Subject: Gantry loader between slitter and body welder

Hello,

We build equipment for three-piece can lines, to order, one customer at a time. We need a sheet feeding gantry loader that takes tinplate body blanks from a duplex slitter, makes square stacks of them and sets the stacks into the magazine of a body welder. People do this by hand today, cut themselves and hold up the line. We expect to sell 30 a year.

Blanks are 165 to 410 mm long, 95 to 265 mm wide and 0.15 to 0.30 mm thick. They leave the slitter with their length along the travel, edge to edge, up to seven abreast in a row up to 1,050 mm wide, 840 mm above the floor, at about 1 m/s. Stacks are up to 70 mm high and 20 kg. The welder needs four a minute, set down within 2 mm of the same spot.

The magazine opens upward. Its middle is 3,530 mm along the hall from the slitter's middle and 1,050 mm back from the slitter's outfeed face; the stack rests 1,150 mm above the floor. The welder's operator needs the floor free for 1 m around the magazine's middle.

The machine must fit in 6 x 3 m under a 4 m ceiling, and stay under 1,400 kg in all. The hall is dry, 10 to 35 °C, with some oil on the sheets. There is 380 V three-phase, 4 kW for this machine, and air at 6 bar. A stack must not fall if power or air fails. Guard openings follow ISO 13857. One fitter should change the format within an hour.

We are a machine shop of about twenty, used to plate, profile and frames. Tooling that serves only this machine has to stay small, and we have one electrician. Parts and labour should come to about 30,000 euros a machine.

Regards,
Purchasing and projects

---

**From the slitter to the magazine**

Stacks have to travel 3.5 m along the hall and then back toward the slitter's side. One gantry covering both directions would need a third long servo axis, and would have to fetch each of seven stacks from over the collecting station. A belt conveyor does the long leg with one 0.55 kW worm gearmotor and also stores the row while the next is collected. So I divide the machine into a collector at the slitter, a conveyor, and a tower with a two-axis arm.

The arm could reach down to the belts itself. With belts at 610 mm, its hooks would need 1,243 mm of downward travel. That is 493 mm more than the 750 I otherwise need, and puts the top of the machine at about 4.1 m, over the ceiling limit. A separate lift in the tower therefore raises each stack by 610 mm to meet the gripper at 1,220.

An outer post would steady the beam, but it would stand on the operator's floor. I check whether the beam can overhang instead. Carriage, arm, gripper and stack come to about 80 kg, or 785 N. The aluminium beam is 100 x 160 mm, with a second moment of about 22 million mm⁴. Taking the two risers as simple supports 520 apart, with the load 1,355 beyond the outer one at the end of its travel, sag is 785 x 1,355² x 1,875 / (3 x 70,000 x 22,000,000) = 0.6 mm. It is the same at every cycle of one format, so it can be taught out. A steel box of 100 x 160 x 8 would weigh 73 kg against about 49, and would need pads welded on and machined. The post goes, and aluminium stays. Cabinet and transformer stand on the side away from the welder, as counterweight.

**Loose blanks into square stacks**

A stainless roll of 80 mm carries the blanks in at 280 rpm, 1.17 m/s, a little faster than they arrive. Seven castors, each on its own leaf spring at about 20 N, press the blanks onto it. One long pressure roller would make the nip depend on its bow. All but the middle castor are skewed, so that they steer their blanks out into pockets with dividers between. At 150 mm width the pockets have 158 pitch. Seven nips can pass on about 7 x 20 x 0.3 = 42 N, or 1.7 N m; the drive gives 16. It is oversized, but shares its motor size with the table and conveyor.

The blanks land against a toothed stop on a table at 745. The teeth reach below the table's top, into grooves in its bars and slots in its apron, so no blank slips under. When the count is reached, the slitter is held and the table sinks 150 mm between the belts, to 15 below them, leaving the row behind. Seven 20 kg stacks and about 50 kg of table weigh 1,860 N; the chain drive gives 2,400, with a brake.

This transfer decides the conveyor's form. Three lanes at 120 pitch, each 40 wide, leave 80 mm gaps, and table bars, separator combs and two of the three lift blades work through those gaps. A full-width belt would allow none of them. For 140 kg at a friction of 0.3, the conveyor needs 412 N x 0.052 m = 21 N m; it has 44.

In the tower, two combs raise the leading stack 9 mm off the belts. Two plates square it while the belts back the rest away. The plates reach 6 mm below the raised stack, so the lowest blank is squared too. The stack then runs on alone to adjustable stops under the arm.

**Lifting, carrying and letting go**

The lift runs on two 25 mm shafts with a 25 x 25 ball screw. At 560 rpm it moves 233 mm/s, so the stroke takes 2.7 s. Stack and fork need under 300 N and the drive gives 2,400. A smaller motor would do here. The screw can run back under load, so this motor has a brake.

Traverse and arm need positions, so they get the only two servos, 0.75 kW each, on module 2 racks with 22-tooth pinions. The traverse gives 2.39 x 7 x 0.9 / 0.022 = 684 N. Accelerating 80 kg at 5 m/s² takes 400. The arm gives 978 N; about 55 kg accelerated upward at 3 m/s² takes 705. The arm's motor has a brake. The traverse has none, since nothing pulls it along; its drive stops it. At 0.99 m/s the carriage carries 39 J, and each end buffer takes 60.

A magnet on top would hold only the upper sheets of a loose stack. Four hooked fingers go underneath instead, on two jaws that pivot 60 mm either side of the middle. A spring shuts them and air opens them. The worst stack for holding is a narrow one, because its weight lies inside the pivots: 2 x 98 N x 24.5 / 48 = 100 N trying to open the jaws, against 171 N from the spring. The worst for opening is a 265 mm stack, which adds 296 N to the compressed spring's 236. That makes 532 N before friction, and the 40 mm cylinder gives 680 at 6 bar. Two end fingers keep the stack from sliding during the traverse.

**Thirty a year in a plate and profile shop**

There are no castings and no moulded parts of our own. Plates, covers and fingers are laser-cut, and covers are folded. The collector is welded from box tube, mostly 50 x 100, in a jig, because it takes the knocks at the slitter. The tower is screwed from 80 mm aluminium posts, whose slots accept guards and switches without more drilling. Beam and arm are sawn from extruded profile whose sections suit these rails and racks; each needs an extrusion die of its own. Their seats are milled in one set-up against shoulders, so rails need no aligning by dial gauge.

The price aim settles the drives: worm gearmotors on inverters wherever speed is enough, servos only on the two axes that must place the stack. Guides, screw, chains, pneumatics and switchgear are bought. With one electrician, I avoid any board of our own; the cabinet's switchgear clips or screws to one mounting plate that is wired on the bench.

Assembly starts with the tower frame lying down, then the lift goes in between the posts. The collector is dressed, its end plates close it, and the lanes are pushed through it into the tower. Top plate, beam, carriage, arm and gripper follow, then cabinet, cables and guards. One cable chain lies behind the beam and another loops over the arm, whose hollow takes the gripper's hose and leads. Two conduits run under the conveyor to the collector. For service the hood opens 80 degrees on gas springs, and the tower has a hinged door.

**Against the brief**

The model that follows doesn't yet have the changes called for below; no machine may be released until the missing guards and the stronger jaw spring with its cylinder are in.

- Blank sizes: the range of stop, stack stops and fingers covers them. At about half the lengths the gripper has to stand up to about 30 mm off the stack's middle, so that its fingers pass beside the lift blades; to be tested. The shortest stack rests almost wholly on one lift blade, with its middle 20 mm inside the blade's edge.
- Square stacks: the plates square the length only. Across the width the pockets leave 6 mm of play, which stack stops and jaws must take out; to be tested.
- Stack of 70 mm and 20 kg: the height is met; there is 81 mm between the hooks and the lowest part above the stack. The drives carry the weight, but the jaws can lose it in a hard stop, as below.
- Slitter and magazine positions: met. The roll takes the row at 840 mm and is 1,140 long; the stack is set down 3,529 mm along and 1,050 back. At the magazine the traverse has 65 mm in hand to its end switch, and the arm about 47 mm to its buffers.
- Four stacks a minute: about 9 s by calculation for the arm's round trip, against 15; lift, separator and row change are still to be added in, and the whole to be tested.
- Within 2 mm: rack backlash is 0.2 mm and the stack has 1 mm of play to each end finger, to which the gearbox and tower add; to be tested.
- Free floor: met; the tower's base ends 1.1 m from the magazine's middle.
- Space: met, at about 5.06 x 2.7 m and 3.64 m with the arm at its top.
- Mass: about 1,200 kg as an estimate, to which the added guards come; to be weighed.
- Supply of 380 V and 4 kW: the motors add up to 3.9 kW at their shafts, over 4 with losses, and should not all run at full load together; what does coincide is to be worked out, and the draw to be measured. Air at 6 bar: to be worked out anew for the stronger jaw spring and its cylinder; with the present ones, the jaws may not open under the widest heavy stack below about 5 bar.
- No falling stack: missed in a sudden stop on the way down, which adds to the load on the hooks; at rest the jaw spring and the brakes on arm and lift hold it. The arm's 978 N alone stops its 540 N with 1.8 times the weight on the hooks, so a narrow stack pulls with 181 N against the spring's 171 and can drop. The spring must be made stronger, to be worked out for the hardest stop by drive, brake or buffers, and to open it the cylinder needs two or more pistons in line, as the arm's hollow takes no wider one; that stop is then to be tested.
- ISO 13857: missed. The infeed slot of 8 mm is right. Square openings of 27 mm would call for 120 mm of distance, but the gripper passes about 18 mm above the tunnel's floor, and its open jaws 87 mm behind the guard over the tower's door, so tunnel and guard are closed sheet. A plate closes the gap above the cabinet, which would lead to the gripper. But the conveyor's ways out of the collector and into the tower are open, with table, separator and lift within arm's reach, and past the tunnel nothing guards the arm's way down to the magazine. The conveyor needs a closed tunnel from collector to tower and a closed cover over its tail, with sheet over the openings round and below them, and over the gap below the cabinet, which leads to the separator. The collector needs sheet below its long beams too, where 335 mm stand open toward the table's chains. Beside the tunnel, a gap of 60 mm to the tower's corner post leads to the gripper and needs sheet too. Carriage and pinions run 2.1 to 2.5 m above the floor, under the 2.7 m that counts as out of reach, and need a guard along the beam, to be worked out. It must also cover the tunnel's open top, as a hand can reach the gripper over the tunnel's walls, which end at 2.06 m. The way down needs a guard of clear sheet on all sides, hung from the beam and ending at the magazine's rim, with a switched door; its fit to the welder is to be checked, and all of these add to the price.
- Format change in an hour: to be tested. Stop and fingers slide in slots, but below about 220 mm length, and for long narrow blanks, the finger carriers move to inner holes that the gripper's body covers, so the gripper must be partly taken apart. The body needs openings for a key over those holes. Seven castors and eight dividers are also set one by one.
- Oil on the sheets: to be tested, as the feed roll drives by friction.
- Hall of 10 to 35 °C: not shown. Two filter fans cool the cabinet; its heat at 35 °C is to be worked out.
- Small tooling: two extrusion dies, and jigs for welding and drilling; not costed.
- 30,000 euros: not costed. The choice of drives and the lack of moulds serve it.

design.py (build123d, millimetres) builds the pieces and their assembly, and ends with product, the parts list, where each made piece names the folder of its shop programs. Its other words: bodies: what moves as one, the first standing still; joins: how the copies of a body hold; joints: a tree, each at 0 in the pose drawn; stops: copies that meet at the end of a range; loops: pins that close a linkage; couples: gears, screws, belts and cables; springs: their two ends; cables: drawn only; order: each copy with the way it comes from, and how far; show: about six seconds of the product at work; along: threaded on before the wire is fixed; slings: cloth or cord fast to two bodies; yearly: how many are made in a year; spec: the ratings, loads, sizes and flows of such a product; drives: what moves each axis; tools: tool points with their payload. Part 1 of 6:

FILE: design.py
"""Sheet feeding gantry loader for a three-piece can line: collector, belt conveyor, tower with lift and cabinet, and a two-axis arm with a stack gripper."""

import math
from collections import defaultdict, namedtuple
from contextlib import contextmanager
from functools import cache
from itertools import product as pairs

from build123d import *


# x runs along the conveyor from the tower's front face, y along the beam from the collector's middle.
SHEET, PANEL, PANE = 1.5, 2, 5  # covers, flat panels, windows
SLOT_DEPTH, SLOT_NUT = 12, (2.5, 10)  # 8 mm T-slots of the 40 series, and the depths between which their nuts lie
SHAFT, KEY_PASS = 25, 36
KEYS = {SHAFT: (8, 7, 4), 20: (6, 6, 3.5)}  # DIN 6885, by shaft: width, height and depth of the seat
KEY_W, KEY_H, KEY_SEAT = KEYS[SHAFT]
HUB_KEYWAY = SHAFT / 2 + KEY_H - KEY_SEAT + 0.3
BLANK_L, BLANK_W, STACK_H = 255, 150, 40  # the format that is set
BLANK_LS, BLANK_WS = (165, 410), (95, 265)  # the formats that can be set

# Collector; sizes ending in _D are distances along x from its middle
COLLECTOR_X, LEG_D, FRAME_D = 3280, 780, 880
FRAME_Y, FRAME_TOP, KNEE, SLOPE = 375, 1040, 835, 29
TUBE_W, TUBE_H, TUBE_WALL, TUBE_R = 50, 100, 4, 8
RIDGE_Y = -FRAME_Y + (FRAME_TOP - KNEE) / math.tan(math.radians(SLOPE))
FOOT_L, FOOT_W, FOOT_T = 780, 140, 20
BEAM_Z, HINGE_BEAM_Z, SEAM_Z = 385, 970, 671
END_T, PASSAGE_Z = 8, (478, 712)
HOOD_D, HOOD_HEM, HOOD_HINGE_Z, HOOD_OPEN = 776, 40, 997.5, 80
STAY_D, STAY_FOOT, STAY_HEAD, RIB_T = 765, Vector(0, -300, 848), Vector(0, 100, 1022), 3  # the hood's gas springs
HOOD_WINDOW, HOOD_WINDOW_AT = (1180, 250), 190  # its middle, up the slope from the knee
HANDLE_D, HANDLE_Z, HANDLE_PITCH = 280, 743, 120
ROLL_Y, ROLL_Z, ROLL_DIA, ROLL_WALL, ROLL_L, PLUG_W = 282, 800, 80, 3, 1140, 20  # the feed roll
PASS_Z = ROLL_Z + ROLL_DIA / 2
LANES, LANE_PITCH = 7, BLANK_W + 8  # the blanks come edge to edge, and are fanned out to this pitch
CASTOR_DIA, CASTOR_W, CASTOR_H, NIP = 80, 24, 108, 0.2  # NIP: the flat that its leaf's 20 N press into a tread
LEAF_T, LEAF_W, LEAF_RADIUS, LEAF_FREE, LEAF_CLAMP = 1.2, 40, 5, 4, 40  # LEAF_FREE: degrees of preload, 6 mm at the castor
LEAF_Z = PASS_Z - NIP + CASTOR_H
CASTOR_ROD, DIVIDER_ROD, ROD_SCREWS = (170, 975), (296, 728), 13
DIVIDER_T, DIVIDER_LOW, DIVIDER_TOP = 2, 700, (785, 824)  # its top edge falls away under the blanks' path
WALL_T, WALL_Z, WALL_LEAD_IN = 12, (736, PASS_Z - 4), 6
WALL_Y = ROLL_Y - ROLL_DIA / 2 - 3 - WALL_T
INFEED_Y, INFEED_Z, INFEED_SLOT, PASSAGE_BACK = 400, 843, 8, 312  # the slot that ISO 13857 allows 20 before a nip
STOP_Y, STOP_RANGE, STOP_Z = WALL_Y - BLANK_L, (WALL_Y - BLANK_LS[1], WALL_Y - BLANK_LS[0]), 747
STOP_T, TEETH, TOOTH_PITCH, TOOTH_W, TOOTH_GAP, TOOTH_TIP = 15, 25, 45, 14, 18, 713  # the stop's teeth reach into the raised table
APRON_Y, APRON_W, APRON_T, APRON_SLOPE, APRON_POST = -216, 168, 2, 10, (12, 60)
SLIDE_T, SLIDE_BOLTS_Y, SLIDE_BOLTS_Z = 12, (58, 138), (335, 393)
SLIDE_PLAY = 0.5  # to each end plate; the clamp bolts draw the slide's foot up to it
SLIDE_D = FRAME_D - SLIDE_PLAY
LINE_Y, LINE_Z, WHEEL_Y, WHEEL_SHAFT = -225, 372, -290, 20
CHAIN_PITCH, CHAIN_H, CHAIN_W = 12.7, 12, 16  # 08B
CLAMP_GROOVE = (CHAIN_H + 0.1, 12 + CHAIN_W / 2)
BIG, SMALL = 16, 12  # sprocket teeth
IDLER_Y, TOP_IDLER, TAKE_UP = 280, (265, 422), 16  # the setting chain's idler, the table chain's upper one, and the play of those that tension them
SUPPORT_T = 8
SET_CHAIN_D, TABLE_CHAIN_D, ROD_D = SLIDE_D - SLIDE_T - 12, 802, 824
CROSS_Z, CROSS_H, CROSS_T, FLAG_Y, FLAG_Z = 135, 40, 20, 60, 90
TABLE_TOP, TABLE_H, TABLE_W, TABLE_STROKE, PUSH_ROD = 595, 70, 60, 150, 20
TABLE_GROOVE = TABLE_TOP + TABLE_STROKE - TOOTH_TIP + 2
TABLE_TUBE = (25, 2)  # behind the push rods' collars
SEAT_T, REAR_COVER_TOP = 30, 815
LEDGE_W, LEDGE_Y, LEDGE_Z = 50, (-320, 235), (446, 454)

# Conveyor
BELT_Y, BELT_PITCH, BELT_TOP, BELT_W, BELT_T = 95, 120, 610, 30, 4
LANE_YS = [BELT_Y + k * BELT_PITCH for k in (-1, 0, 1)]
GAP_YS = [BELT_Y + k * BELT_PITCH / 2 for k in (-1, 1)]
LANE_X, LANE_Z, LANE_W, LANE_H, LANE_SLOTS, STRIP_T = (-325, 4225), 482, 40, 120, (38, 80), 4
HEAD_X, TAIL_X, PULLEY, PULLEY_W, CROWN = -385, 4285, 100, 36, 0.3  # the outer thirds of a pulley fall by CROWN
PULLEY_Z = BELT_TOP - BELT_T - PULLEY / 2
HEAD_T, TAIL_T, TAIL_SPAN, TAIL_H, TAIL_AXLE = 12, 8, (4175, 4400), (477, 603), 15
STRIPS, STRIP_L, STRIP_GAP, STRIP_LIP, DOVETAIL, TIE_XS = 3, 1512, 5, 2.5, (12, 16, 4), (620, 1500)
SQUARING_X, SQUARING_W, SHELF_TOP, SHELF_T, PACKER_H, SHELF_ROW, SHELF_PITCH = -135, 100, 604, 6, 17, 26, 55
RAMP_KNEE, RAMP_L, RAMP_DROP, RAMP_SPAN = 62, 55, 20, (45, 145)  # on the front shelf, from its middle and from the lane's side
SEPARATOR_Y, SEPARATOR_STROKE, SEPARATOR_H, HANGER_Y, HANGER_X = 60, 20, 74, (-45, 155), -68
COMB_PITCH, COMB_T, COMB_Z, COMB_FRONT, COMB_PLAY, YOKE_H = 48, 6, (428, 599), (-190, -70), 2, 20
SQUARING_Z = (BELT_TOP + 3, BELT_TOP + 85)  # the plates reach 6 under a stack on the raised combs

# Tower
BASE_X, BASE_Y, BASE_T = (-590, 20), (-650, 490), 20
POST, POST_XS, POST_YS, POST_TOP, TOP_T = 80, (-530, -40), (-285, 385), 2060, 20
TOWER_BACK, TOWER_Y = POST_XS[0] - POST / 2, (POST_YS[0] - POST / 2, POST_YS[1] + POST / 2)
TOWER_MID = sum(POST_YS) / 2
RAIL = 40
DOOR_Y, DOOR_Z, DOOR_DEPTH = (-312, TOWER_Y[1]), (942, 1800), 25
DOOR_WINDOW, DOOR_WINDOW_Z = (530, 385), 1375
TALL_WINDOW, TALL_WINDOW_Z = (915, 370), 1182
GUARD_Y, GUARD_Z = (-320, 385), (1803, 2075)
TUNNEL_X, TUNNEL_Y, TUNNEL_Z = -430, (387, 1035), 1825
CANOPY_X, CANOPY_Z = 110, (740, 940)
COVER_X, COVER_Y, COVER_H, COVER_TOP, COVER_FOOT = -130, (-600, -335), 335, 130, 290

# Lift
LIFT_X, LIFT_GUIDE, LIFT_STROKE, LIFT_LEAD, LIFT_SCREW = -500, 120, 620, 25, 25
LIFT_RANGE, LIFT_SLOWS = (-LIFT_STROKE - 8, 26), 12  # with the overtravel; the switches trip so far before each working end
LIFT_CARRIAGE, STOP_TUBE = (98, 2 * LIFT_GUIDE + 76), (32, 3)
LIFT_FOOT, LIFT_HEAD, LIFT_T, LIFT_LEG = 185, 1250, 20, 148
FORK_TOP, BLADE_H, BLADE_W, BLADE_X, PADDLE_X, PADDLE_W = 1220, 20, 30, (-520, -210), -355, 60
FRONT_BLADE_Y = -125  # before the belts, under the ends of long blanks

# Cabinet
CAB_X, CAB_Y, CAB_Z = (-550, 0), (-620, TOWER_Y[0]), (540, 1950)
CAB_DOOR_X, CAB_DOOR_Z = (-518, -24), (564, 1926)
VENT_Y, VENT_ZS, VENT = -497, (675, 1767), 155
PLUG_YS, PLUG_Z = (-551, -469, -387), 872
BOARD_X, BOARD_Z, BOARD_T, BOARD_GAP = (-500, -65), (600, 1890), 4, 18

# Beam, carriage and arm
GIRDER_X, GIRDER_Y, GIRDER_Z, GIRDER_W, GIRDER_H = -375, (-380, 2000), 2260, 100, 160  # x: its rail face
RISER_YS, RISER_L = (-170, 350), 160
X_RAILS, X_RAIL_L, X_BLOCK_YS, X_RANGE = 64, 2320, (-165, 120), (-50, 1700)
WELDER_AT = 1600  # where the stack is set down
X_RUN_OUT, X_SWITCH_Z, SHOULDER_H = 35, 2244, 3  # from an end switch to its buffer; the ribs that locate rails and racks
Guide = namedtuple("Guide", "rail_w rail_h screw height block_w block_l holes tap")
HG25 = Guide(23, 22, 6, 36, 48, 84, (35, 35), 6)  # the low block, HGL25CA
HG20 = Guide(20, 17.5, 5, 30, 44, 78, (36, 32), 5)
RAIL_PITCH, RACK_PITCH = 60, 150
MODULE, PINION_TEETH, RACK = 2, 22, 20
PINION_R, GEAR_BACKLASH = MODULE * PINION_TEETH / 2, 0.2
CARRIAGE_X, CARRIAGE_T, CARRIAGE_Y, CARRIAGE_Z = GIRDER_X + HG25.height, 20, (-195, 150), (2100, 2500)
X_PINION, Z_PINION, X_RATIO, Z_RATIO = (-100, 2256), (-75, 2440), 7, 10
X_RACK_L, Z_RACK_L = 2300, 900
X_RACK_BACK, Z_RACK_BACK = (centre + PINION_R + RACK - MODULE for centre in (X_PINION[1], Z_PINION[0]))
ARM_W, ARM_T, ARM_Y, ARM_Z, Z_RANGE = 120, 80, 5, (2045, 3265), (-750, 40)
ARM_BACK = CARRIAGE_X + CARRIAGE_T + HG20.height
ARM_X = ARM_BACK + ARM_T / 2
Z_RAIL_YS, Z_BLOCK_ZS, Z_RAIL_L, CAP_T = (-11, 43), (2150, 2450), 1180, 12
BUFFERS = {"Buffer": (20, 15, 6), "Traverse buffer": (40, 40, 8)}  # diameter, length and stud
BUFFER_BLOCK, Z_BUFFER_PITCH, TOW_T = (70, 70, 50), 92, 5
DRAG_W, DRAG_H, DRAG_R, DRAG_LINK, DRAG_WALL = 64, 30, 75, 39, 1.6
X_DRAG, X_DRAG_Z, X_DRAG_BEND, X_DRAG_ENDS = -522, 2400, 1010, (75, 900)
Z_DRAG, Z_DRAG_BEND, Z_DRAG_ENDS = -255, 3526, (3290, 2570)

# Gripper, measured from the middle of the arm's lower end
GRIP_L, GRIP_W, GRIP_T = 200, 274, 12
PIVOT_X, PIVOT_Z, PIN_X, JAW_W, JAW_H = 60, -42, 12, 30, 20
FINGER_Y, SHORT_FINGER_Y, FINGER_T, HOOK_Z, HOOK = 100, 50, 10, -192, 12
CAM_T, CAM_Z, GRIP_STROKE, BRIDGE_Z, BRIDGE_W, BRIDGE_T = 25, (-56, -22), 6, -92, 40, 15
END_FINGER_YS, END_FINGER_L, END_FINGER_T, END_FINGER_PLAY, END_FINGER_TIP = (15, 50, 85), 170, 8, 1, 9  # the bridge's holes; the tip reaches under the lowest blank
BLADE_GROOVE = (ARM_X - (BRIDGE_W + END_FINGER_T) / 2, END_FINGER_T + 6, 15)  # for an end finger's tip: its middle, width and depth
JAW_SWING = math.degrees(math.asin(GRIP_STROKE / (PIVOT_X - PIN_X)))
CAM_SLOT = (2 * PIN_X + 14, 8.1)
SPRING_OUTER, SPRING_WIRE, SPRING_COILS, SPRING_FREE, SPRING_SEAT = 22, 2.8, 8, 56, 2
SPRING_FITTED = CAM_Z[0] - BRIDGE_Z + 2 * SPRING_SEAT

X, Y, Z = Vector(1, 0, 0), Vector(0, 1, 0), Vector(0, 0, 1)
CUT = Mode.SUBTRACT
PITCH = {3: 0.5, 4: 0.7, 5: 0.8, 6: 1, 8: 1.25, 10: 1.5, 12: 1.75}
CLEARANCE = {3: 3.4, 4: 4.5, 5: 5.5, 6: 6.6, 8: 9, 10: 11, 12: 13.5}
COUNTERBORE = {4: 8, 5: 10, 6: 11, 8: 15, 10: 18, 12: 20}
CAP_HEAD = {4: 7, 5: 8.5, 6: 10, 8: 13, 10: 16, 12: 18}
BUTTON_HEAD = {4: 7.6, 5: 9.5, 6: 10.5, 8: 14}
NUT = {4: (7, 3.2), 5: (8, 4.7), 6: (10, 5.2), 8: (13, 6.8)}
RIVET_NUT = {5: (7, 12), 6: (9, 13), 8: (11, 15)}  # shank and length as set
LEAD_IN, DOWEL_PRESS, BUSH_PRESS, WASHER_T = 0.5, 0.02, 0.04, 1.6


# ---------------------------------------------------------------- features that many pieces share


def at(x, y, z, up=Z, along=None):
    """A place whose z axis points along up, and whose x axis along along."""
    return Location(Plane(origin=(x, y, z), x_dir=along or (Y if abs(up.X) > 0.9 else X), z_dir=up))


def about(size, middle=0):
    return (middle - size / 2, middle + size / 2)


def size_of(span):
    return span[1] - span[0]


def middle_of(span):
    return (span[0] + span[1]) / 2


def pull(sketch, plane, span, mode=Mode.ADD):
    """Extrudes a flat sketch, laid on plane, over a span of the axis that is square to it."""
    axis = Vector(*(abs(v) for v in plane.z_dir))
    extrude(Pos(axis * span[0]) * plane.location * sketch, amount=size_of(span), dir=axis, mode=mode)


def block(xs, ys, zs, mode=Mode.ADD):
    with Locations((xs[0], ys[0], zs[0])):
        Box(size_of(xs), size_of(ys), size_of(zs), align=Align.MIN, mode=mode)


def rods(plane, centres, d, span, mode=Mode.ADD):
    with BuildSketch() as circles:
        with Locations(*centres):
            Circle(d / 2)
    pull(circles.sketch, plane, span, mode)


def rod(d, span, mode=Mode.ADD):
    rods(Plane.XY, [(0, 0)], d, span, mode)


def pads(plane, centres, size, span, r=0, mode=Mode.ADD):
    with BuildSketch() as shapes:
        with Locations(*centres):
            RectangleRounded(*size, r) if r else Rectangle(*size)
    pull(shapes.sketch, plane, span, mode)


def slots(plane, centres, size, span, angle=0, mode=CUT):
    with BuildSketch() as shapes:
        with Locations(*centres):
            SlotOverall(*size, rotation=angle)
    pull(shapes.sketch, plane, span, mode)


def prism(plane, corners, span, r=0, mode=Mode.ADD):
    with BuildSketch() as shape:
        with BuildLine():
            Polyline(*corners, close=True)
        make_face()
        if r:
            fillet(shape.vertices(), r)
    pull(shape.sketch, plane, span, mode)


def turned(corners, mode=Mode.ADD):
    """Revolves (radius, z) corners about z."""
    with BuildSketch(Plane.XZ) as half:
        with BuildLine():
            Polyline(*corners, close=True)
        make_face()
    revolve(half.sketch, Axis.Z, mode=mode)


def grid(centre, columns, rows, pitch):
    return [(centre[0] + (i - (columns - 1) / 2) * pitch[0], centre[1] + (k - (rows - 1) / 2) * pitch[1]) for i in range(columns) for k in range(rows)]


def ring(r, count, start=0):
    return [(r * math.cos(math.radians(start + k * 360 / count)), r * math.sin(math.radians(start + k * 360 / count))) for k in range(count)]


def bend_radius(t):
    return t if t <= 2 else 1.5 * t


def folded(plane, corners, t, span, r=0):
    """Bent sheet: one face follows the corners, the metal lies to their left."""
    line, r = [Vector(*c) for c in corners], r or bend_radius(t)
    ways = [(b - a).normalized() for a, b in zip(line, line[1:])]
    lefts = [Z.cross(w) for w in ways]
    other = [p + (a + b) * (t / (1 + a.dot(b))) for p, a, b in zip(line, lefts[:1] + lefts, lefts + lefts[-1:])]
    with BuildSketch() as section:
        with BuildLine():
            Polyline(*line, *other[::-1], close=True)
        make_face()
        for p, q, a, b in zip(line[1:], other[1:], ways, ways[1:]):
            outer, inner = (p, q) if a.cross(b).Z > 0 else (q, p)
            fillet(section.vertices().sort_by_distance(inner)[0], r)
            fillet(section.vertices().sort_by_distance(outer)[0], r + t)
    pull(section.sketch, plane, span)


def tray(length, width, depth, t=SHEET):
    """A sheet with its outer face on z = 0 and four flanges folded up."""
    relief = 2 * (bend_radius(t) + t) + 1
    for plane, a, b in ((Plane.XZ, length, width), (Plane.YZ, width, length)):
        folded(plane, [(-a / 2, depth), (-a / 2, 0), (a / 2, 0), (a / 2, depth)], t, about(b - relief))


def t_slots(places):
    """In a sketch: T-slots whose mouths lie at (x, y) and face the given angle."""
    with Locations(*[Location((x, y, 0), angle) for x, y, angle in places]):
        Polygon((1, 4), (-4, 4), (-4, 9), (-7, 9), (-SLOT_DEPTH, 4.5), (-SLOT_DEPTH, -4.5), (-7, -9), (-4, -9), (-4, -4), (1, -4), align=None, mode=CUT)


def gear_teeth(module, teeth, span):
    """Involute spur teeth, 20 degrees, with a tooth on +x."""
    pitch_r = module * teeth / 2
    base_r, root_r, tip_r = pitch_r * math.cos(math.radians(20)), pitch_r - 1.25 * module, pitch_r + module

    def flank(r, tooth, side):
        press = math.acos(min(base_r / r, 1))
        half = (math.pi * module / 2 - GEAR_BACKLASH) / (2 * pitch_r) + math.tan(math.radians(20)) - math.radians(20) - math.tan(press) + press
        angle = 2 * math.pi * tooth / teeth + side * half
        return (r * math.cos(angle), r * math.sin(angle))

    start = max(base_r, root_r + 0.2)
    with BuildLine() as tooth:
        for side in (-1, 1):
            Line(flank(root_r, 0, side), flank(start, 0, side))
            ThreePointArc(*[flank(r, 0, side) for r in (start, pitch_r, tip_r)])
        RadiusArc(flank(tip_r, 0, -1), flank(tip_r, 0, 1), -tip_r)
        RadiusArc(flank(root_r, 0, 1), flank(root_r, 1, -1), -root_r)
    with BuildSketch() as wheel:
        make_face([edge.rotate(Axis.Z, k * 360 / teeth) for k in range(teeth) for edge in tooth.edges()])
    pull(wheel.sketch, Plane.XY, span)


def hub_keyway(bore, span):
    width, height, seat = KEYS[bore]
    block((0, bore / 2 + height - seat + 0.3), about(width), span, CUT)


def key_seats(d, keys):
    """Keyways on +x of a shaft along z, for keys given as (middle, length)."""
    width, _, seat = KEYS[d]
    for z, length in keys:
        slots(Plane.YZ, [(0, z)], (length, width), (d / 2 - seat, d), 90)


# Screw, pin and cable holes are listed once, with their fastening (see "where each copy stands"), and cut in every piece that they pass.
Bore = namedtuple("Bore", "kind at along d depth through head sunk pitch", defaults=(True, 0, 0, 0))
HOLES = defaultdict(list)


def pilot_depth(hole):
    return hole.depth + (0 if hole.through else 2.5 * hole.pitch)


@cache
def cutter(hole):
    """The room that a hole takes, along z from its mouth."""
    r, mouth = hole.d / 2, [(hole.d / 2, 0)]
    if hole.head:
        mouth = [(hole.head / 2, 0)] + ([(hole.head / 2, hole.sunk), (r, hole.sunk)] if hole.sunk else [(r, hole.head / 2 - r)])
    floor = [(r, hole.depth), (0, hole.depth)]
    if hole.kind == "tap" and not hole.through:
        mouth = [(r, -0.01)]
        floor[1:] = [(r - hole.pitch / 2, hole.depth), (r - hole.pitch / 2, pilot_depth(hole)), (0, pilot_depth(hole))]
    with BuildPart() as room:
        turned([(0, mouth[0][1])] + mouth + floor)
    return room.solid()


def drill(piece):
    """Cuts the piece's listed holes: plain, counterbored, countersunk, reamed and tapped."""
    if HOLES[piece]:
        add([at(*hole.at, up=Vector(hole.along)) * cutter(hole._replace(at=None, along=None)) for hole in HOLES[piece]], mode=CUT)


def bar(piece, xs, ys, zs):
    """A length of flat stock with its holes."""
    with BuildPart() as part:
        block(xs, ys, zs)
        drill(piece)
    return part.part


def shaft(piece, d, length):
    """Bright round bar along z, with lead-in chamfers and keyways."""
    with BuildPart() as part:
        rod(d, (0, length))
        chamfer(part.edges().filter_by(GeomType.CIRCLE), 0.3)
        if piece in KEYWAYS:
            key_seats(d, KEYWAYS[piece])
        drill(piece)
    return part.part


def sleeve(outer, bore, length):
    with BuildPart() as part:
        rod(outer, (0, length))
        rod(bore, (0, length), CUT)
        chamfer(part.edges().filter_by(GeomType.CIRCLE), 0.3)
    return part.part


def stop_tube(section, length):
    outer, wall = section
    with BuildPart() as part:
        rod(outer, (0, length))
        rod(outer - 2 * wall, (0, length), CUT)
    return part.part


def pane(piece, window):
    """A round-ended window pane along x, lapping its opening all round."""
    with BuildPart() as part:
        slots(Plane.XY, [(0, 0)], (window[0] + 50, window[1] + 50), (0, PANE), mode=Mode.ADD)
        drill(piece)
    return part.part


def pane_screws(window, count):
    """Round a window along x: one at each tip and count on each side."""
    straight = window[0] - window[1]
    return [(s * (window[0] / 2 + 13), 0) for s in (-1, 1)] + grid((0, 0), count, 2, (straight / (count - 1), window[1] + 26))


# ---------------------------------------------------------------- collector

KNEE_MITRE, RIDGE_MITRE = (90 - SLOPE) / 2, SLOPE / 2
TUBE_Y, TUBE_TOP = FRAME_Y - TUBE_W / 2, FRAME_TOP - TUBE_W / 2
TUBE_KNEE = KNEE - TUBE_W / 2 * math.tan(math.radians(KNEE_MITRE))
TUBE_RIDGE = RIDGE_Y + TUBE_W / 2 * math.tan(math.radians(RIDGE_MITRE))
UP_SLOPE = Vector(0, math.cos(math.radians(SLOPE)), math.sin(math.radians(SLOPE)))
OFF_SLOPE = X.cross(UP_SLOPE)
Tube = namedtuple("Tube", "length start end h", defaults=(0, 0, TUBE_H))
SLOPE_TUBE = Tube(math.hypot(TUBE_RIDGE + TUBE_Y, TUBE_TOP - TUBE_KNEE), -KNEE_MITRE, RIDGE_MITRE)
TOP_TUBE = Tube(TUBE_Y - TUBE_RIDGE, -RIDGE_MITRE, 45)
TUBES = {"Front leg": Tube(TUBE_KNEE - FOOT_T, 0, KNEE_MITRE), "Rear leg": Tube(TUBE_TOP - FOOT_T, -45, 0),
         "Inner slope tube": SLOPE_TUBE, "Outer slope tube": SLOPE_TUBE, "Inner top tube": TOP_TUBE, "Outer top tube": TOP_TUBE,
         "Long beam": Tube(2 * LEG_D), "Hinge beam": Tube(2 * LEG_D, h=TUBE_W)}


def frame_tube(piece):
    """Box tube along x, mitred across y."""
    tube = TUBES[piece]
    start, end = (math.tan(math.radians(m)) * TUBE_W for m in (tube.start, tube.end))
    with BuildPart() as part:
        span = (-TUBE_W, tube.length + TUBE_W)
        pads(Plane.YZ, [(0, 0)], (TUBE_W, tube.h), span, TUBE_R)
        pads(Plane.YZ, [(0, 0)], (TUBE_W - 2 * TUBE_WALL, tube.h - 2 * TUBE_WALL), span, TUBE_R - TUBE_WALL, CUT)
        prism(Plane.XY, [(-start, -TUBE_W), (tube.length - end, -TUBE_W), (tube.length + end, TUBE_W), (start, TUBE_W)], about(2 * tube.h), mode=Mode.INTERSECT)
        drill(piece)
    return part.part


def make_front_leg():
    return frame_tube("Front leg")


def make_rear_leg():
    return frame_tube("Rear leg")


def make_inner_slope_tube():
    return frame_tube("Inner slope tube")


def make_outer_slope_tube():
    return frame_tube("Outer slope tube")


def make_inner_top_tube():
    return frame_tube("Inner top tube")


def make_outer_top_tube():
    return frame_tube("Outer top tube")


def make_long_beam():
    return frame_tube("Long beam")


def make_hinge_beam():
    return frame_tube("Hinge beam")


def make_foot_plate():
    with BuildPart() as part:
        pads(Plane.XY, [(0, 0)], (FOOT_W, FOOT_L), (0, FOOT_T), 3)
        rods(Plane.XY, grid((0, 0), 1, 2, (0, 500)), 18, (0, FOOT_T), CUT)  # M16 floor anchors
    return part.part


def end_plate(piece, passage):
    """Closes a leg, carries its shafts, and reaches back to dock at the slitter."""
    front, dock = -FRAME_Y + 17, FRAME_Y + 180
    with BuildPart() as part:
        prism(Plane.YZ, [(front, FOOT_T + 6), (FRAME_Y, FOOT_T + 6), (FRAME_Y, 314), (dock - 25, 314), (dock - 25, 420), (FRAME_Y, 420), (FRAME_Y, 640), (dock, 695),
                         (dock, INFEED_Z + 15), (FRAME_Y, INFEED_Z + 15), (FRAME_Y, FRAME_TOP - 8), (RIDGE_Y + 2, FRAME_TOP - 8), (front, KNEE)], (0, END_T), 4)
        pads(Plane.YZ, [(middle_of(passage), middle_of(PASSAGE_Z))], (size_of(passage), size_of(PASSAGE_Z)), (0, END_T), 4, CUT)
        travel = (STOP_RANGE[0] + SLIDE_BOLTS_Y[0], STOP_RANGE[1] + SLIDE_BOLTS_Y[1])
        slots(Plane.YZ, [(middle_of(travel), z) for z in SLIDE_BOLTS_Z], (size_of(travel) + 8.3, 8.3), (0, END_T))
        slots(Plane.YZ, [(FLAG_Y, FLAG_Z + TABLE_STROKE / 2)], (TABLE_STROKE + 24, 24), (0, END_T), 90)
        take_up = (TAKE_UP + CLEARANCE[8], CLEARANCE[8])
        slots(Plane.YZ, [(IDLER_Y - TAKE_UP / 4, LINE_Z)], take_up, (0, END_T))
        slots(Plane.YZ, [(y, z - TAKE_UP / 4) for y, z, _ in TABLE_TAKE_UPS], take_up, (0, END_T), 90)
        rods(Plane.YZ, [(dock - 60, 367)], 18, (0, END_T), CUT)  # docking bolt
        drill(piece)
    return part.part


def make_inner_end_plate():
    return end_plate("Inner end plate", (STOP_RANGE[0] - 10, PASSAGE_BACK))


def make_outer_end_plate():
    return end_plate("Outer end plate", (LANE_YS[0] - LANE_W / 2 - 5, PASSAGE_BACK))


def make_end_plate_ledge():
    """Stiffens the outer end plate over the stop's slots."""
    return bar("End plate ledge", (0, LEDGE_W), LEDGE_Y, LEDGE_Z)


def make_front_panel():
    with BuildPart() as part:
        tray(2 * LEG_D, SEAM_Z - BEAM_Z - TUBE_H / 2 - 2, 38)
        drill("Front panel")
    return part.part


def make_rear_cover():
    with BuildPart() as part:
        tray(2 * LEG_D, REAR_COVER_TOP - BEAM_Z - TUBE_H / 2 - 2, 38)
        drill("Rear cover")
    return part.part


def on_slope(x, up_slope, off=0):
    """A place on the hood's slope, with x along the collector and z pointing out."""
    return at(*(Vector(x, -FRAME_Y, KNEE) + UP_SLOPE * up_slope + OFF_SLOPE * off), up=OFF_SLOPE)


def make_hood():
    with BuildPart() as part:
        folded(Plane.YZ, [(FRAME_Y, FRAME_TOP - HOOD_HEM), (FRAME_Y, FRAME_TOP), (RIDGE_Y, FRAME_TOP), (-FRAME_Y, KNEE), (-FRAME_Y, SEAM_Z), (-FRAME_Y + 20, SEAM_Z)], SHEET, about(2 * HOOD_D))
        with BuildSketch(Plane(on_slope(0, HOOD_WINDOW_AT))):
            SlotOverall(*HOOD_WINDOW)
        extrude(amount=5, both=True, mode=CUT)
        drill("Hood")
    return part.part


def make_hood_rib():
    """Stiffens each end of the hood and takes a gas spring's head; the pin of its foot is reached through the large hole."""
    knee, ridge = (math.tan(math.radians(m)) for m in (KNEE_MITRE, RIDGE_MITRE))
    line = lambda t: [(-FRAME_Y + t, SEAM_Z + 8), (-FRAME_Y + t, KNEE - t * knee), (RIDGE_Y + t * ridge, FRAME_TOP - t), (FRAME_Y - TUBE_W - 10, FRAME_TOP - t)]
    with BuildPart() as part:
        prism(Plane.YZ, line(SHEET) + line(45)[::-1], about(RIB_T), 4)
        rods(Plane.YZ, [(STAY_FOOT.Y, STAY_FOOT.Z)], 16, about(RIB_T), CUT)
        drill("Hood rib")
    return part.part


def make_shaft_support():
    """Stands on the front beam's middle and steadies the line shaft; the handwheel's shaft passes freely."""
    with BuildPart() as part:
        prism(Plane.YZ, [(TUBE_W - FRAME_Y, BEAM_Z - 44), (LINE_Y - 30, LINE_Z - 54), (LINE_Y + 34, LINE_Z - 54), (LINE_Y + 34, BEAM_Z + 44), (TUBE_W - FRAME_Y, BEAM_Z + 44)], about(SUPPORT_T), 3)
        rods(Plane.YZ, [(LINE_Y, LINE_Z), (WHEEL_Y, LINE_Z)], SHAFT + 5, about(SUPPORT_T), CUT)
        drill("Shaft support")
    return part.part


def make_hood_window():
    return pane("Hood window", HOOD_WINDOW)


GEARBOX_KEY = 75  # a hollow shaft's key, from the gearbox's flange
LINE_END = FRAME_D + END_T + 147
HEAD_FACES = (LANE_YS[0] - LANE_W / 2 - HEAD_T, LANE_YS[2] + LANE_W / 2 + HEAD_T)
HEAD_START = HEAD_FACES[0] - 31
KEYWAYS = {"Lower roller shaft": [(2 * FRAME_D - 1 + END_T + GEARBOX_KEY, 40)],
           "Line shaft": [(LINE_END - FRAME_D - END_T - GEARBOX_KEY, 40)] + [(LINE_END + s * TABLE_CHAIN_D, 18) for s in (-1, 1)],
           "Head shaft": [(y - HEAD_START, 28) for y in LANE_YS] + [(HEAD_FACES[1] + GEARBOX_KEY - HEAD_START, 40)]}


def make_lower_roller_shaft():
    return shaft("Lower roller shaft", SHAFT, 2 * FRAME_D + END_T + 134)


HUB, HUB_L = 44, 16


def hub_wheel(outer, width, crown=0, bore=SHAFT):
    """A turned wheel from z = 0, with a hub beyond it."""
    r, c, edge = bore / 2, LEAD_IN, outer / 2 - crown
    middle = [(outer / 2, k * width / 3) for k in (1, 2) if crown]
    turned([(r + c, 0), (edge - c, 0), (edge, c), *middle, (edge, width - c), (edge - c, width), (HUB / 2, width), (HUB / 2, width + HUB_L - c),
            (HUB / 2 - c, width + HUB_L), (r + c, width + HUB_L), (r, width + HUB_L - c), (r, c)])


def make_roll_tube():
    """One roll under all lanes, far stiffer than its shaft; the blanks slide sideways on it."""
    with BuildPart() as part:
        rod(ROLL_DIA, about(ROLL_L))
        rod(ROLL_DIA - 2 * ROLL_WALL, about(ROLL_L), CUT)
    return part.part


def make_roll_plug():
    """Bored under size; both are reamed in line when the roll is welded."""
    with BuildPart() as part:
        hub_wheel(ROLL_DIA - 2 * ROLL_WALL - 0.1, PLUG_W, bore=SHAFT - 2)
        drill("Roll plug")
    return part.part


def make_leaf_clamp():
    """Slides along the upper rod to suit the format, and is turned on it to set the leaf's force."""
    return bar("Leaf clamp", about(LEAF_W), about(LEAF_CLAMP), about(LEAF_CLAMP))


def make_castor_leaf():
    """Presses one lane's castor onto the roll."""
    top, knee = CASTOR_ROD[1] + LEAF_CLAMP / 2, CASTOR_ROD[0] + LEAF_CLAMP / 2 + 10
    with BuildPart() as part:
        folded(Plane.YZ, [(CASTOR_ROD[0] - 18, top), (knee, top), (knee + top - LEAF_Z, LEAF_Z), (ROLL_Y + 22, LEAF_Z)], LEAF_T, about(LEAF_W), LEAF_RADIUS)
        drill("Castor leaf")
    return part.part


def make_divider_rod():
    return shaft("Divider rod", SHAFT, 2 * FRAME_D)


def make_divider_hub():
    with BuildPart() as part:
        add(sleeve(55, SHAFT, 20))
        drill("Divider hub")
    return part.part


def make_divider():
    """Stands between two pockets, under the blanks' path, with a notch for the table bar; its tail passes under the back wall to its rod."""
    front, back, (left, right) = STOP_RANGE[1] + 5, WALL_Y - 3, about(TABLE_W + 8, GAP_YS[1])
    low, raised, under, (y, z) = DIVIDER_LOW, TABLE_TOP + TABLE_STROKE + 5, WALL_Z[0] - 3, DIVIDER_ROD
    with BuildPart() as part:
        prism(Plane.YZ, [(front, low), (left, low), (left, raised), (right, raised), (right, low), (y + 22, low), (y + 22, z + 28), (y - 26, z + 28), (y - 50, under), (back, under),
                         (back, DIVIDER_TOP[1]), (front, DIVIDER_TOP[0])], (0, DIVIDER_T), 4)
        rods(Plane.YZ, [DIVIDER_ROD], SHAFT + 1, (0, DIVIDER_T), CUT)
        drill("Divider")
    return part.part


def make_back_wall():
    """Backs the whole stack, up to the blanks' path; its bevel leads their rear edges in."""
    with BuildPart() as part:
        block(about(2 * FRAME_D), (0, WALL_T), (0, size_of(WALL_Z)))
        chamfer(part.edges().filter_by(Axis.X).group_by(Axis.Z)[-1].sort_by(Axis.Y)[0], WALL_LEAD_IN)
        drill("Back wall")
    return part.part


def make_infeed_table():
    """Its tongue fills the room between the legs, and carries the blanks up to the roll."""
    tongue, tip = LEG_D - 4, ROLL_Y + 38 - INFEED_Y
    half = [(tongue, tip), (tongue, 0), (FRAME_D, 0), (FRAME_D, 150)]
    with BuildPart() as part:
        prism(Plane.XY, half + [(-x, y) for x, y in half[::-1]], (0, 15), 3)
        drill("Infeed table")
    return part.part


def make_infeed_guard():
    """Hangs from the hinge beam and funnels the blanks into a slot that no finger passes."""
    lip = PASS_Z - 2 + INFEED_SLOT
    with BuildPart() as part:
        folded(Plane.YZ, [(FRAME_Y, HINGE_BEAM_Z), (FRAME_Y, lip + 22), (FRAME_Y - 35, lip + PANEL)], PANEL, about(2 * (LEG_D - 4)))
        drill("Infeed guard")
    return part.part


TEETH_AT = grid((0, 0), TEETH, 1, (TOOTH_PITCH, 0))


def make_stop_bar():
    """Its teeth reach into the grooves of table bars and apron, so that no blank gets under it."""
    with BuildPart() as part:
        block(about(2 * (SLIDE_D - SLIDE_T)), (-STOP_T, 0), (0, 120))
        pads(Plane.XZ, TEETH_AT, (TOOTH_W, 2 * (STOP_Z - TOOTH_TIP)), (-STOP_T, 0), 3)
        drill("Stop bar")
    return part.part


def on_apron(x, down_slope, off=0):
    """A place on the apron, whose front edge is as high as the table."""
    return Pos(x, APRON_Y, TABLE_TOP) * Rot(-APRON_SLOPE, 0, 0) * Pos(0, down_slope, off)


def make_apron():
    """Rises with the table, in front of the belts: it catches the diving edge of a long blank and leads it up to the stop."""
    with BuildPart() as part:
        folded(Plane.YZ, [(APRON_W, 0), (0, 0), (0, -60)], APRON_T, about(2 * ROD_D + 20))
        pads(Plane.XY, [(x, APRON_W) for x, _ in TEETH_AT], (TOOTH_GAP, 2 * (APRON_W - 14)), (-APRON_T, 0), 3, CUT)
        drill("Apron")
    return part.part


APRON_SEAT = [tuple(on_apron(0, down_slope, -APRON_T).position)[1:] for down_slope in (128, 8)]


def make_apron_post():
    """Stands on a cross bar."""
    (back, _), (front, top), foot = *APRON_SEAT, CROSS_Z + CROSS_H
    with BuildPart() as part:
        prism(Plane.YZ, [(back - APRON_POST[1], foot), (back, foot), *APRON_SEAT, (front, top - 45), (back - APRON_POST[1], top - 100)], about(APRON_POST[0]), 2)
        drill("Apron post")
    return part.part


def make_stop_slide():
    """Runs in the end plate's slots, and reaches round the conveyor to the stop bar, whose face is y = 0."""
    front, back = SLIDE_BOLTS_Y[0] - 20, SLIDE_BOLTS_Y[1] + 20
    with BuildPart() as part:
        prism(Plane.YZ, [(front, 315), (back, 315), (back, 446), (-112, 446), (-112, 735), (4, STOP_Z + 5), (4, STOP_Z + 110), (-40, STOP_Z + 110), (-137, STOP_Z + 30), (-137, 416), (front, 416)], about(SLIDE_T), 6)
        drill("Stop slide")
    return part.part


def make_clamp_plate():
    with BuildPart() as part:
        pads(Plane.YZ, [(0, 0)], (size_of(SLIDE_BOLTS_Y) + 30, size_of(SLIDE_BOLTS_Z) + 30), about(4), 4)
        drill("Clamp plate")
    return part.part


def make_handwheel_shaft():
    return shaft("Handwheel shaft", WHEEL_SHAFT, 2 * FRAME_D + END_T + 40)


def make_line_shaft():
    return shaft("Line shaft", SHAFT, LINE_END + FRAME_D + END_T - 1)


def idler_axle(chain_d, across):
    """A stand-off with a journal for an idler sprocket."""
    foot, c = FRAME_D - chain_d - 10.2, LEAD_IN
    with BuildPart() as part:
        turned([(4.5, 0), (across / 2 - c, 0), (across / 2, c), (across / 2, foot), (7.48, foot), (7.48, foot + 20.4 - c), (7.48 - c, foot + 20.4), (4.5, foot + 20.4)])
    return part.part


def make_long_idler_axle():
    return idler_axle(TABLE_CHAIN_D, 32)


def make_short_idler_axle():
    return idler_axle(SET_CHAIN_D, 24)


def make_chain_clamp():
    """Straddles a chain that runs along x; two dowels pass between its rollers."""
    with BuildPart() as part:
        block(about(26), about(44), (0, 26))
        block(about(26), about(CLAMP_GROOVE[0]), (0, CLAMP_GROOVE[1]), CUT)
        drill("Chain clamp")
    return part.part


def make_cross_bar():
    """Hangs on the chain at both ends, so that the push rods' bushings only guide."""
    front, back = -220, 320
    with BuildPart() as part:
        prism(Plane.YZ, [(front, 0), (FLAG_Y - 14, 0), (FLAG_Y - 14, FLAG_Z - CROSS_Z - 14), (FLAG_Y + 14, FLAG_Z - CROSS_Z - 14), (FLAG_Y + 14, 0), (back, 0), (back, CROSS_H), (front, CROSS_H)], about(CROSS_T), 3)
        drill("Cross bar")
    return part.part


def make_push_rod():
    return shaft("Push rod", PUSH_ROD, TABLE_TOP - TABLE_H - CROSS_Z - CROSS_H)


def make_upper_table_tube():
    """Between a push rod's upper collar and the table bar, so that the collar can't slip."""
    return stop_tube(TABLE_TUBE, TABLE_TOP - TABLE_H - TABLE_COLLAR_ZS[0] - COLLARS[PUSH_ROD].length)


def make_lower_table_tube():
    """Between the cross bar and a push rod's lower collar."""
    return stop_tube(TABLE_TUBE, TABLE_COLLAR_ZS[1] - CROSS_Z - CROSS_H)


def make_table_bar():
    with BuildPart() as part:
        block(about(2 * ROD_D + 30), about(TABLE_W), (0, TABLE_H))
        pads(Plane.XY, TEETH_AT, (TOOTH_GAP, TABLE_W), (TABLE_H - TABLE_GROOVE, TABLE_H), mode=CUT)
        drill("Table bar")
    return part.part


def make_conveyor_seat():
    """Carries the three lanes in a leg and guides its push rods; x = 0 lies on the end plate."""
    return bar("Conveyor seat", (0, 85), about(2 * BELT_PITCH + LANE_W), (0, SEAT_T))


def make_switch_plate():
    with BuildPart() as part:
        pads(Plane.YZ, [(0, 0)], (100, 46), (0, 5), 3)
        drill("Switch plate")
    return part.part


# ---------------------------------------------------------------- conveyor


def lane_section():
    """40 x 120 conveyor profile; the belt returns in its lowest chamber, and a dovetail holds the wear strips."""
    with BuildSketch() as section:
        with Locations((0, LANE_H / 2)):
            Rectangle(LANE_W, LANE_H)
        chamfer(section.vertices(), 1.5)
        for low, high in ((10, 26), (50, 68), (92, LANE_H - 8)):
            with Locations((0, (low + high) / 2)):
                Rectangle(LANE_W - 6, high - low, mode=CUT)
        with Locations(*[(0, z) for z in LANE_SLOTS]):
            Rectangle(10, 14, mode=CUT)
        t_slots([(s * LANE_W / 2, z, 90 - s * 90) for s in (-1, 1) for z in LANE_SLOTS])
        mouth, floor, depth = DOVETAIL
        Polygon((-floor / 2, LANE_H - depth), (floor / 2, LANE_H - depth), (mouth / 2, LANE_H), (-mouth / 2, LANE_H), align=None, mode=CUT)
    return section.sketch


def lane(piece):
    with BuildPart() as part:
        pull(lane_section(), Plane.YZ, (0, size_of(LANE_X)))
        drill(piece)
    return part.part


def make_front_lane():
    return lane("Front lane")


def make_middle_lane():
    return lane("Middle lane")


def make_rear_lane():
    return lane("Rear lane")


def strip_section():
    """Belt guide profile: its lips keep the belt on the lane."""
    mouth, floor, depth = DOVETAIL
    half = [(floor / 2 - 0.2, -depth), (mouth / 2 - 0.2, 0), (LANE_W / 2, 0), (LANE_W / 2, STRIP_T + STRIP_LIP), (BELT_W / 2 + 1, STRIP_T + STRIP_LIP), (BELT_W / 2 + 1, STRIP_T)]
    with BuildSketch() as section:
        Polygon(*half, *[(-y, z) for y, z in half[::-1]], align=None)
    return section.sketch


def make_wear_strip():
    """Slid into the lane and screwed at its middle only, so that it can expand."""
    with BuildPart() as part:
        pull(strip_section(), Plane.YZ, about(STRIP_L))
        drill("Wear strip")
    return part.part


def make_lane_spacer():
    return shaft("Lane spacer", 25, BELT_PITCH - LANE_W)


def make_tail_plate():
    """Its slot guides the tail axle; the origin is where the axle stands."""
    xs, zs = [x - TAIL_X for x in TAIL_SPAN], [z - PULLEY_Z for z in TAIL_H]
    with BuildPart() as part:
        pads(Plane.XZ, [(middle_of(xs), middle_of(zs))], (size_of(xs), size_of(zs)), about(TAIL_T), 3)
        slots(Plane.XZ, [(80, 0)], (200, TAIL_AXLE + 0.3), about(TAIL_T))
        drill("Tail plate")
    return part.part


def make_tension_block():
    return bar("Tension block", (-16, 0), about(15), about(60))


def make_tail_pulley():
    r, w, c = PULLEY / 2, PULLEY_W / 2, LEAD_IN
    seat = 31.98 / 2  # N7 for 6002 bearings
    half = [(r, w / 3), (r - CROWN, w - c), (r - CROWN - c, w), (seat + c, w), (seat, w - c), (seat, w - 9), (13.5, w - 9)]
    with BuildPart() as part:
        turned(half + [(x, -z) for x, z in half[::-1]])
    return part.part


def make_tail_axle():
    r, c = (TAIL_AXLE + 0.01) / 2, LEAD_IN  # m5 for 6002 bearings
    half = [(9.5, PULLEY_W / 2 - 9), (r, PULLEY_W / 2 - 9), (r, 44 - c), (r - c, 44), (0, 44)]
    with BuildPart() as part:
        turned(half + [(x, -z) for x, z in half[::-1]])
        drill("Tail axle")
    return part.part


def make_head_pulley():
    with BuildPart() as part:
        hub_wheel(PULLEY, PULLEY_W, CROWN)
        hub_keyway(SHAFT, (0, PULLEY_W + HUB_L))
        drill("Head pulley")
    return part.part


def make_head_shaft():
    return shaft("Head shaft", SHAFT, HEAD_FACES[1] + 135 - HEAD_START)


def head_plate(piece, ear=()):
    with BuildPart() as part:
        prism(Plane.XZ, [(-55, -66), (185, -66), *(ear or [(185, 48)]), (-55, 48)], about(HEAD_T), 4)
        rods(Plane.XZ, [(0, 0)], KEY_PASS, about(HEAD_T), CUT)
        drill(piece)
    return part.part


def make_bearing_head_plate():
    return head_plate("Bearing head plate")


def make_drive_head_plate():
    """Its ear holds the sensor that sees the stack come."""
    return head_plate("Drive head plate", [(185, 82), (153, 82), (153, 48)])


STACK_STOP_T, STACK_STOP_BOLTS = 5, (-255, -200)


def make_stack_stop():
    """Lies on a lane's side; the stack runs against x = 0, and the slot sets it for every format."""
    slot = [x - ARM_X + width / 2 for x, width in zip(STACK_STOP_BOLTS, BLANK_WS)]
    with BuildPart() as part:
        prism(Plane.XZ, [(30, -12), (195, -12), (195, 42), (0, 42), (0, 128), (-30, 128), (-30, 22), (30, 22)], about(STACK_STOP_T), 3)
        slots(Plane.XZ, [(middle_of(slot), 0)], (size_of(slot) + CLEARANCE[6], CLEARANCE[6]), about(STACK_STOP_T))
    return part.part


def squaring_shelf(piece, rows, prongs=()):
    """Reaches out from a lane's side at y = 0; prongs: the span in which the combs come up through it.
    There a ramp leads the hanging ends of long blanks up onto it, over the combs and the lift's blades."""
    with BuildPart() as part:
        folded(Plane.YZ, [(SHELF_ROW + (rows - 1) * SHELF_PITCH + 14, 0), (0, 0), (0, LANE_Z + LANE_SLOTS[0] - 14 - SHELF_TOP)], SHELF_T, about(SQUARING_W))
        if prongs:
            folded(Plane.XZ, [(0, 0), (-RAMP_KNEE, 0), (-RAMP_KNEE - RAMP_L, -RAMP_DROP)], SHELF_T, RAMP_SPAN)
            pads(Plane.XY, grid((0, middle_of(prongs)), 2, 1, (COMB_PITCH, 0)), (COMB_T + 2 * COMB_PLAY, size_of(prongs) + 4 * COMB_PLAY), (-SHELF_T, 0), 2, CUT)
        drill(piece)
    return part.part


def make_front_squaring_shelf():
    return squaring_shelf("Front squaring shelf", 5, [LANE_YS[0] - LANE_W / 2 - y for y in COMB_FRONT[::-1]])


def make_rear_squaring_shelf():
    return squaring_shelf("Rear squaring shelf", 2)


def make_squaring_packer():
    return bar("Squaring packer", about(20), about(20), (0, PACKER_H))


SQUARING_SLOT_Y, SQUARING_BOLTS = 78, SQUARING_W - 20

def make_squaring_slide():
    """Carries a cylinder, whose face is y = 0, over the belts; its slots span the pitch of the shelf's holes."""
    with BuildPart() as part:
        pads(Plane.XY, [(0, SQUARING_SLOT_Y)], (SQUARING_W, SHELF_PITCH + 18), (0, SHELF_T), 3)
        slots(Plane.XY, grid((0, SQUARING_SLOT_Y), 2, 1, (SQUARING_BOLTS, 0)), (SHELF_PITCH + CLEARANCE[6], CLEARANCE[6]), (0, SHELF_T), 90)
        drill("Squaring slide")
    return part.part


def make_squaring_plate():
    """Its flared ends lead the stack in, and its notches pass over the raised combs."""
    notch = COMB_Z[1] + SEPARATOR_STROKE + COMB_PLAY - SQUARING_Z[0]
    with BuildPart() as part:
        folded(Plane.XY, [(-60, 6), (-44, 0), (44, 0), (60, 6)], 4, (0, size_of(SQUARING_Z)))
        pads(Plane.XZ, grid((0, 0), 2, 1, (COMB_PITCH, 0)), (COMB_T + 2 * COMB_PLAY, 2 * notch), (0, 4), 1, CUT)
        drill("Squaring plate")
    return part.part


def make_separator_comb():
    """Lifts the leading stack off the belts: a prong in each gap between the lanes, and one in front for long blanks."""
    prongs, (low, top) = [COMB_FRONT] + [about(PADDLE_W, y) for y in GAP_YS], COMB_Z
    spine = LANE_Z - SEPARATOR_STROKE - 4
    teeth = [corner for a, b in prongs for corner in ((a, spine), (a, top), (b, top), (b, spine))]
    with BuildPart() as part:
        prism(Plane.YZ, [(prongs[0][0], low), (prongs[-1][1], low), *teeth[-2:0:-1]], about(COMB_T), 3)
        drill("Separator comb")
    return part.part


def make_separator_yoke():
    return bar("Separator yoke", about(COMB_PITCH - COMB_T), about(110), (0, YOKE_H))


def make_separator_hanger():
    """Hangs under two lanes, and carries the separator's cylinder and the sensor that sees a stack come in."""
    web, floor = SQUARING_X + 35, COMB_Z[0] - SEPARATOR_H
    with BuildPart() as part:
        folded(Plane.XZ, [(HANGER_X + 20, LANE_Z), (web, LANE_Z), (web, floor), (SQUARING_X - 30, floor)], SHELF_T, HANGER_Y)
        drill("Separator hanger")
    return part.part


# ---------------------------------------------------------------- tower


def make_base_plate():
    with BuildPart() as part:
        pads(Plane.XY, [(0, 0)], (size_of(BASE_X), size_of(BASE_Y)), (0, BASE_T), 4)
        rods(Plane.XY, grid((0, 0), 2, 2, (size_of(BASE_X) - 200, size_of(BASE_Y) - 56)), 18, (0, BASE_T), CUT)  # M16 floor anchors
        drill("Base plate")
    return part.part


def post_section():
    """80 x 80 profile of the 40 series, with a core for a screw in each quarter."""
    with BuildSketch() as section:
        Rectangle(POST, POST)
        chamfer(section.vertices(), 2)
        Rectangle(POST - 6, 18, mode=CUT)
        Rectangle(18, POST - 6, mode=CUT)
        with Locations(*grid((0, 0), 2, 2, (POST - 12, POST - 12))):
            Rectangle(6, 6, mode=CUT)
        t_slots([(*tuple((Rot(0, 0, angle) * Pos(POST / 2, v)).position)[:2], angle) for angle in (0, 90, 180, 270) for v in (-20, 20)])
    return section.sketch


def post(piece):
    with BuildPart() as part:
        pull(post_section(), Plane.XY, (0, POST_TOP - BASE_T))
        drill(piece)
    return part.part


def make_latch_post():
    return post("Latch post")


def make_hinge_post():
    return post("Hinge post")


def make_cabinet_post():
    return post("Cabinet post")


def make_corner_post():
    return post("Corner post")


def rail_section():
    with BuildSketch() as section:
        Rectangle(RAIL, RAIL)
        chamfer(section.vertices(), 2)
        t_slots([(x, y, k * 90) for k, (x, y) in enumerate(ring(RAIL / 2, 4))])
    return section.sketch


def cross_rail(piece):
    with BuildPart() as part:
        pull(rail_section(), Plane.XY, (0, size_of(POST_YS) - POST))
        drill(piece)
    return part.part


def make_front_cross_rail():
    return cross_rail("Front cross rail")


def make_rear_cross_rail():
    return cross_rail("Rear cross rail")


def make_joining_plate():
    with BuildPart() as part:
        pads(Plane.YZ, [(0, 0)], (160, 76), (0, 6), 4)
        drill("Joining plate")
    return part.part


def make_top_plate():
    """Open toward the tunnel, where the arm runs out; the origin lies over the tower's front face."""
    arm_way = (CARRIAGE_X - 16, -POST)
    with BuildPart() as part:
        prism(Plane.XY, [(0, TOWER_Y[0] - 20), (0, TOWER_Y[1]), (arm_way[1], TOWER_Y[1]), (arm_way[1], -250), (arm_way[0], -250), (arm_way[0], BASE_Y[1]),
                         (TOWER_BACK - 80, BASE_Y[1]), (TOWER_BACK - 80, TOWER_Y[0] - 20)], (0, TOP_T), 5)
        drill("Top plate")
    return part.part


def make_tower_door():
    """Outer face on z = 0, x upward."""
    with BuildPart() as part:
        tray(size_of(DOOR_Z), size_of(DOOR_Y), DOOR_DEPTH)
        slots(Plane.XY, [(DOOR_WINDOW_Z - middle_of(DOOR_Z), TOWER_MID - middle_of(DOOR_Y))], DOOR_WINDOW, (0, SHEET))
        drill("Tower door")
    return part.part


def make_actuator_tab():
    """Reaches in from the door to the guard switch."""
    with BuildPart() as part:
        pads(Plane.XZ, [(-31, 0)], (62, 92), (0, 4), 2)
        drill("Actuator tab")
    return part.part


def make_door_window():
    return pane("Door window", DOOR_WINDOW)


def make_tall_window():
    return pane("Tall window", TALL_WINDOW)


def window_panel(piece, top, across):
    """A flat wall with x upward; the origin is its window's middle."""
    with BuildPart() as part:
        block((BASE_T + 5 - TALL_WINDOW_Z, top - TALL_WINDOW_Z), across, (0, PANEL))
        slots(Plane.XY, [(0, 0)], TALL_WINDOW, (0, PANEL))
        drill(piece)
    return part.part


def make_rear_panel():
    return window_panel("Rear panel", POST_TOP - 2, about(size_of(TOWER_Y)))


def make_side_panel():
    return window_panel("Side panel", TUNNEL_Z - 5, (TOWER_BACK - middle_of(POST_XS), -36 - middle_of(POST_XS)))


def make_front_guard():
    """Closed sheet over the door, as the gripper's open jaws pass close behind it."""
    with BuildPart() as part:
        pads(Plane.YZ, [(0, 0)], (size_of(GUARD_Y), size_of(GUARD_Z)), (0, SHEET), 2)
        drill("Front guard")
    return part.part


def make_gap_guard():
    """Closes the tower above the cabinet; the beacon's lead passes through it. y = 0 lies on the posts."""
    return bar("Gap guard", (TOWER_BACK + 2, -2), (-PANEL, 0), (CAB_Z[1] + 2, POST_TOP - 2))
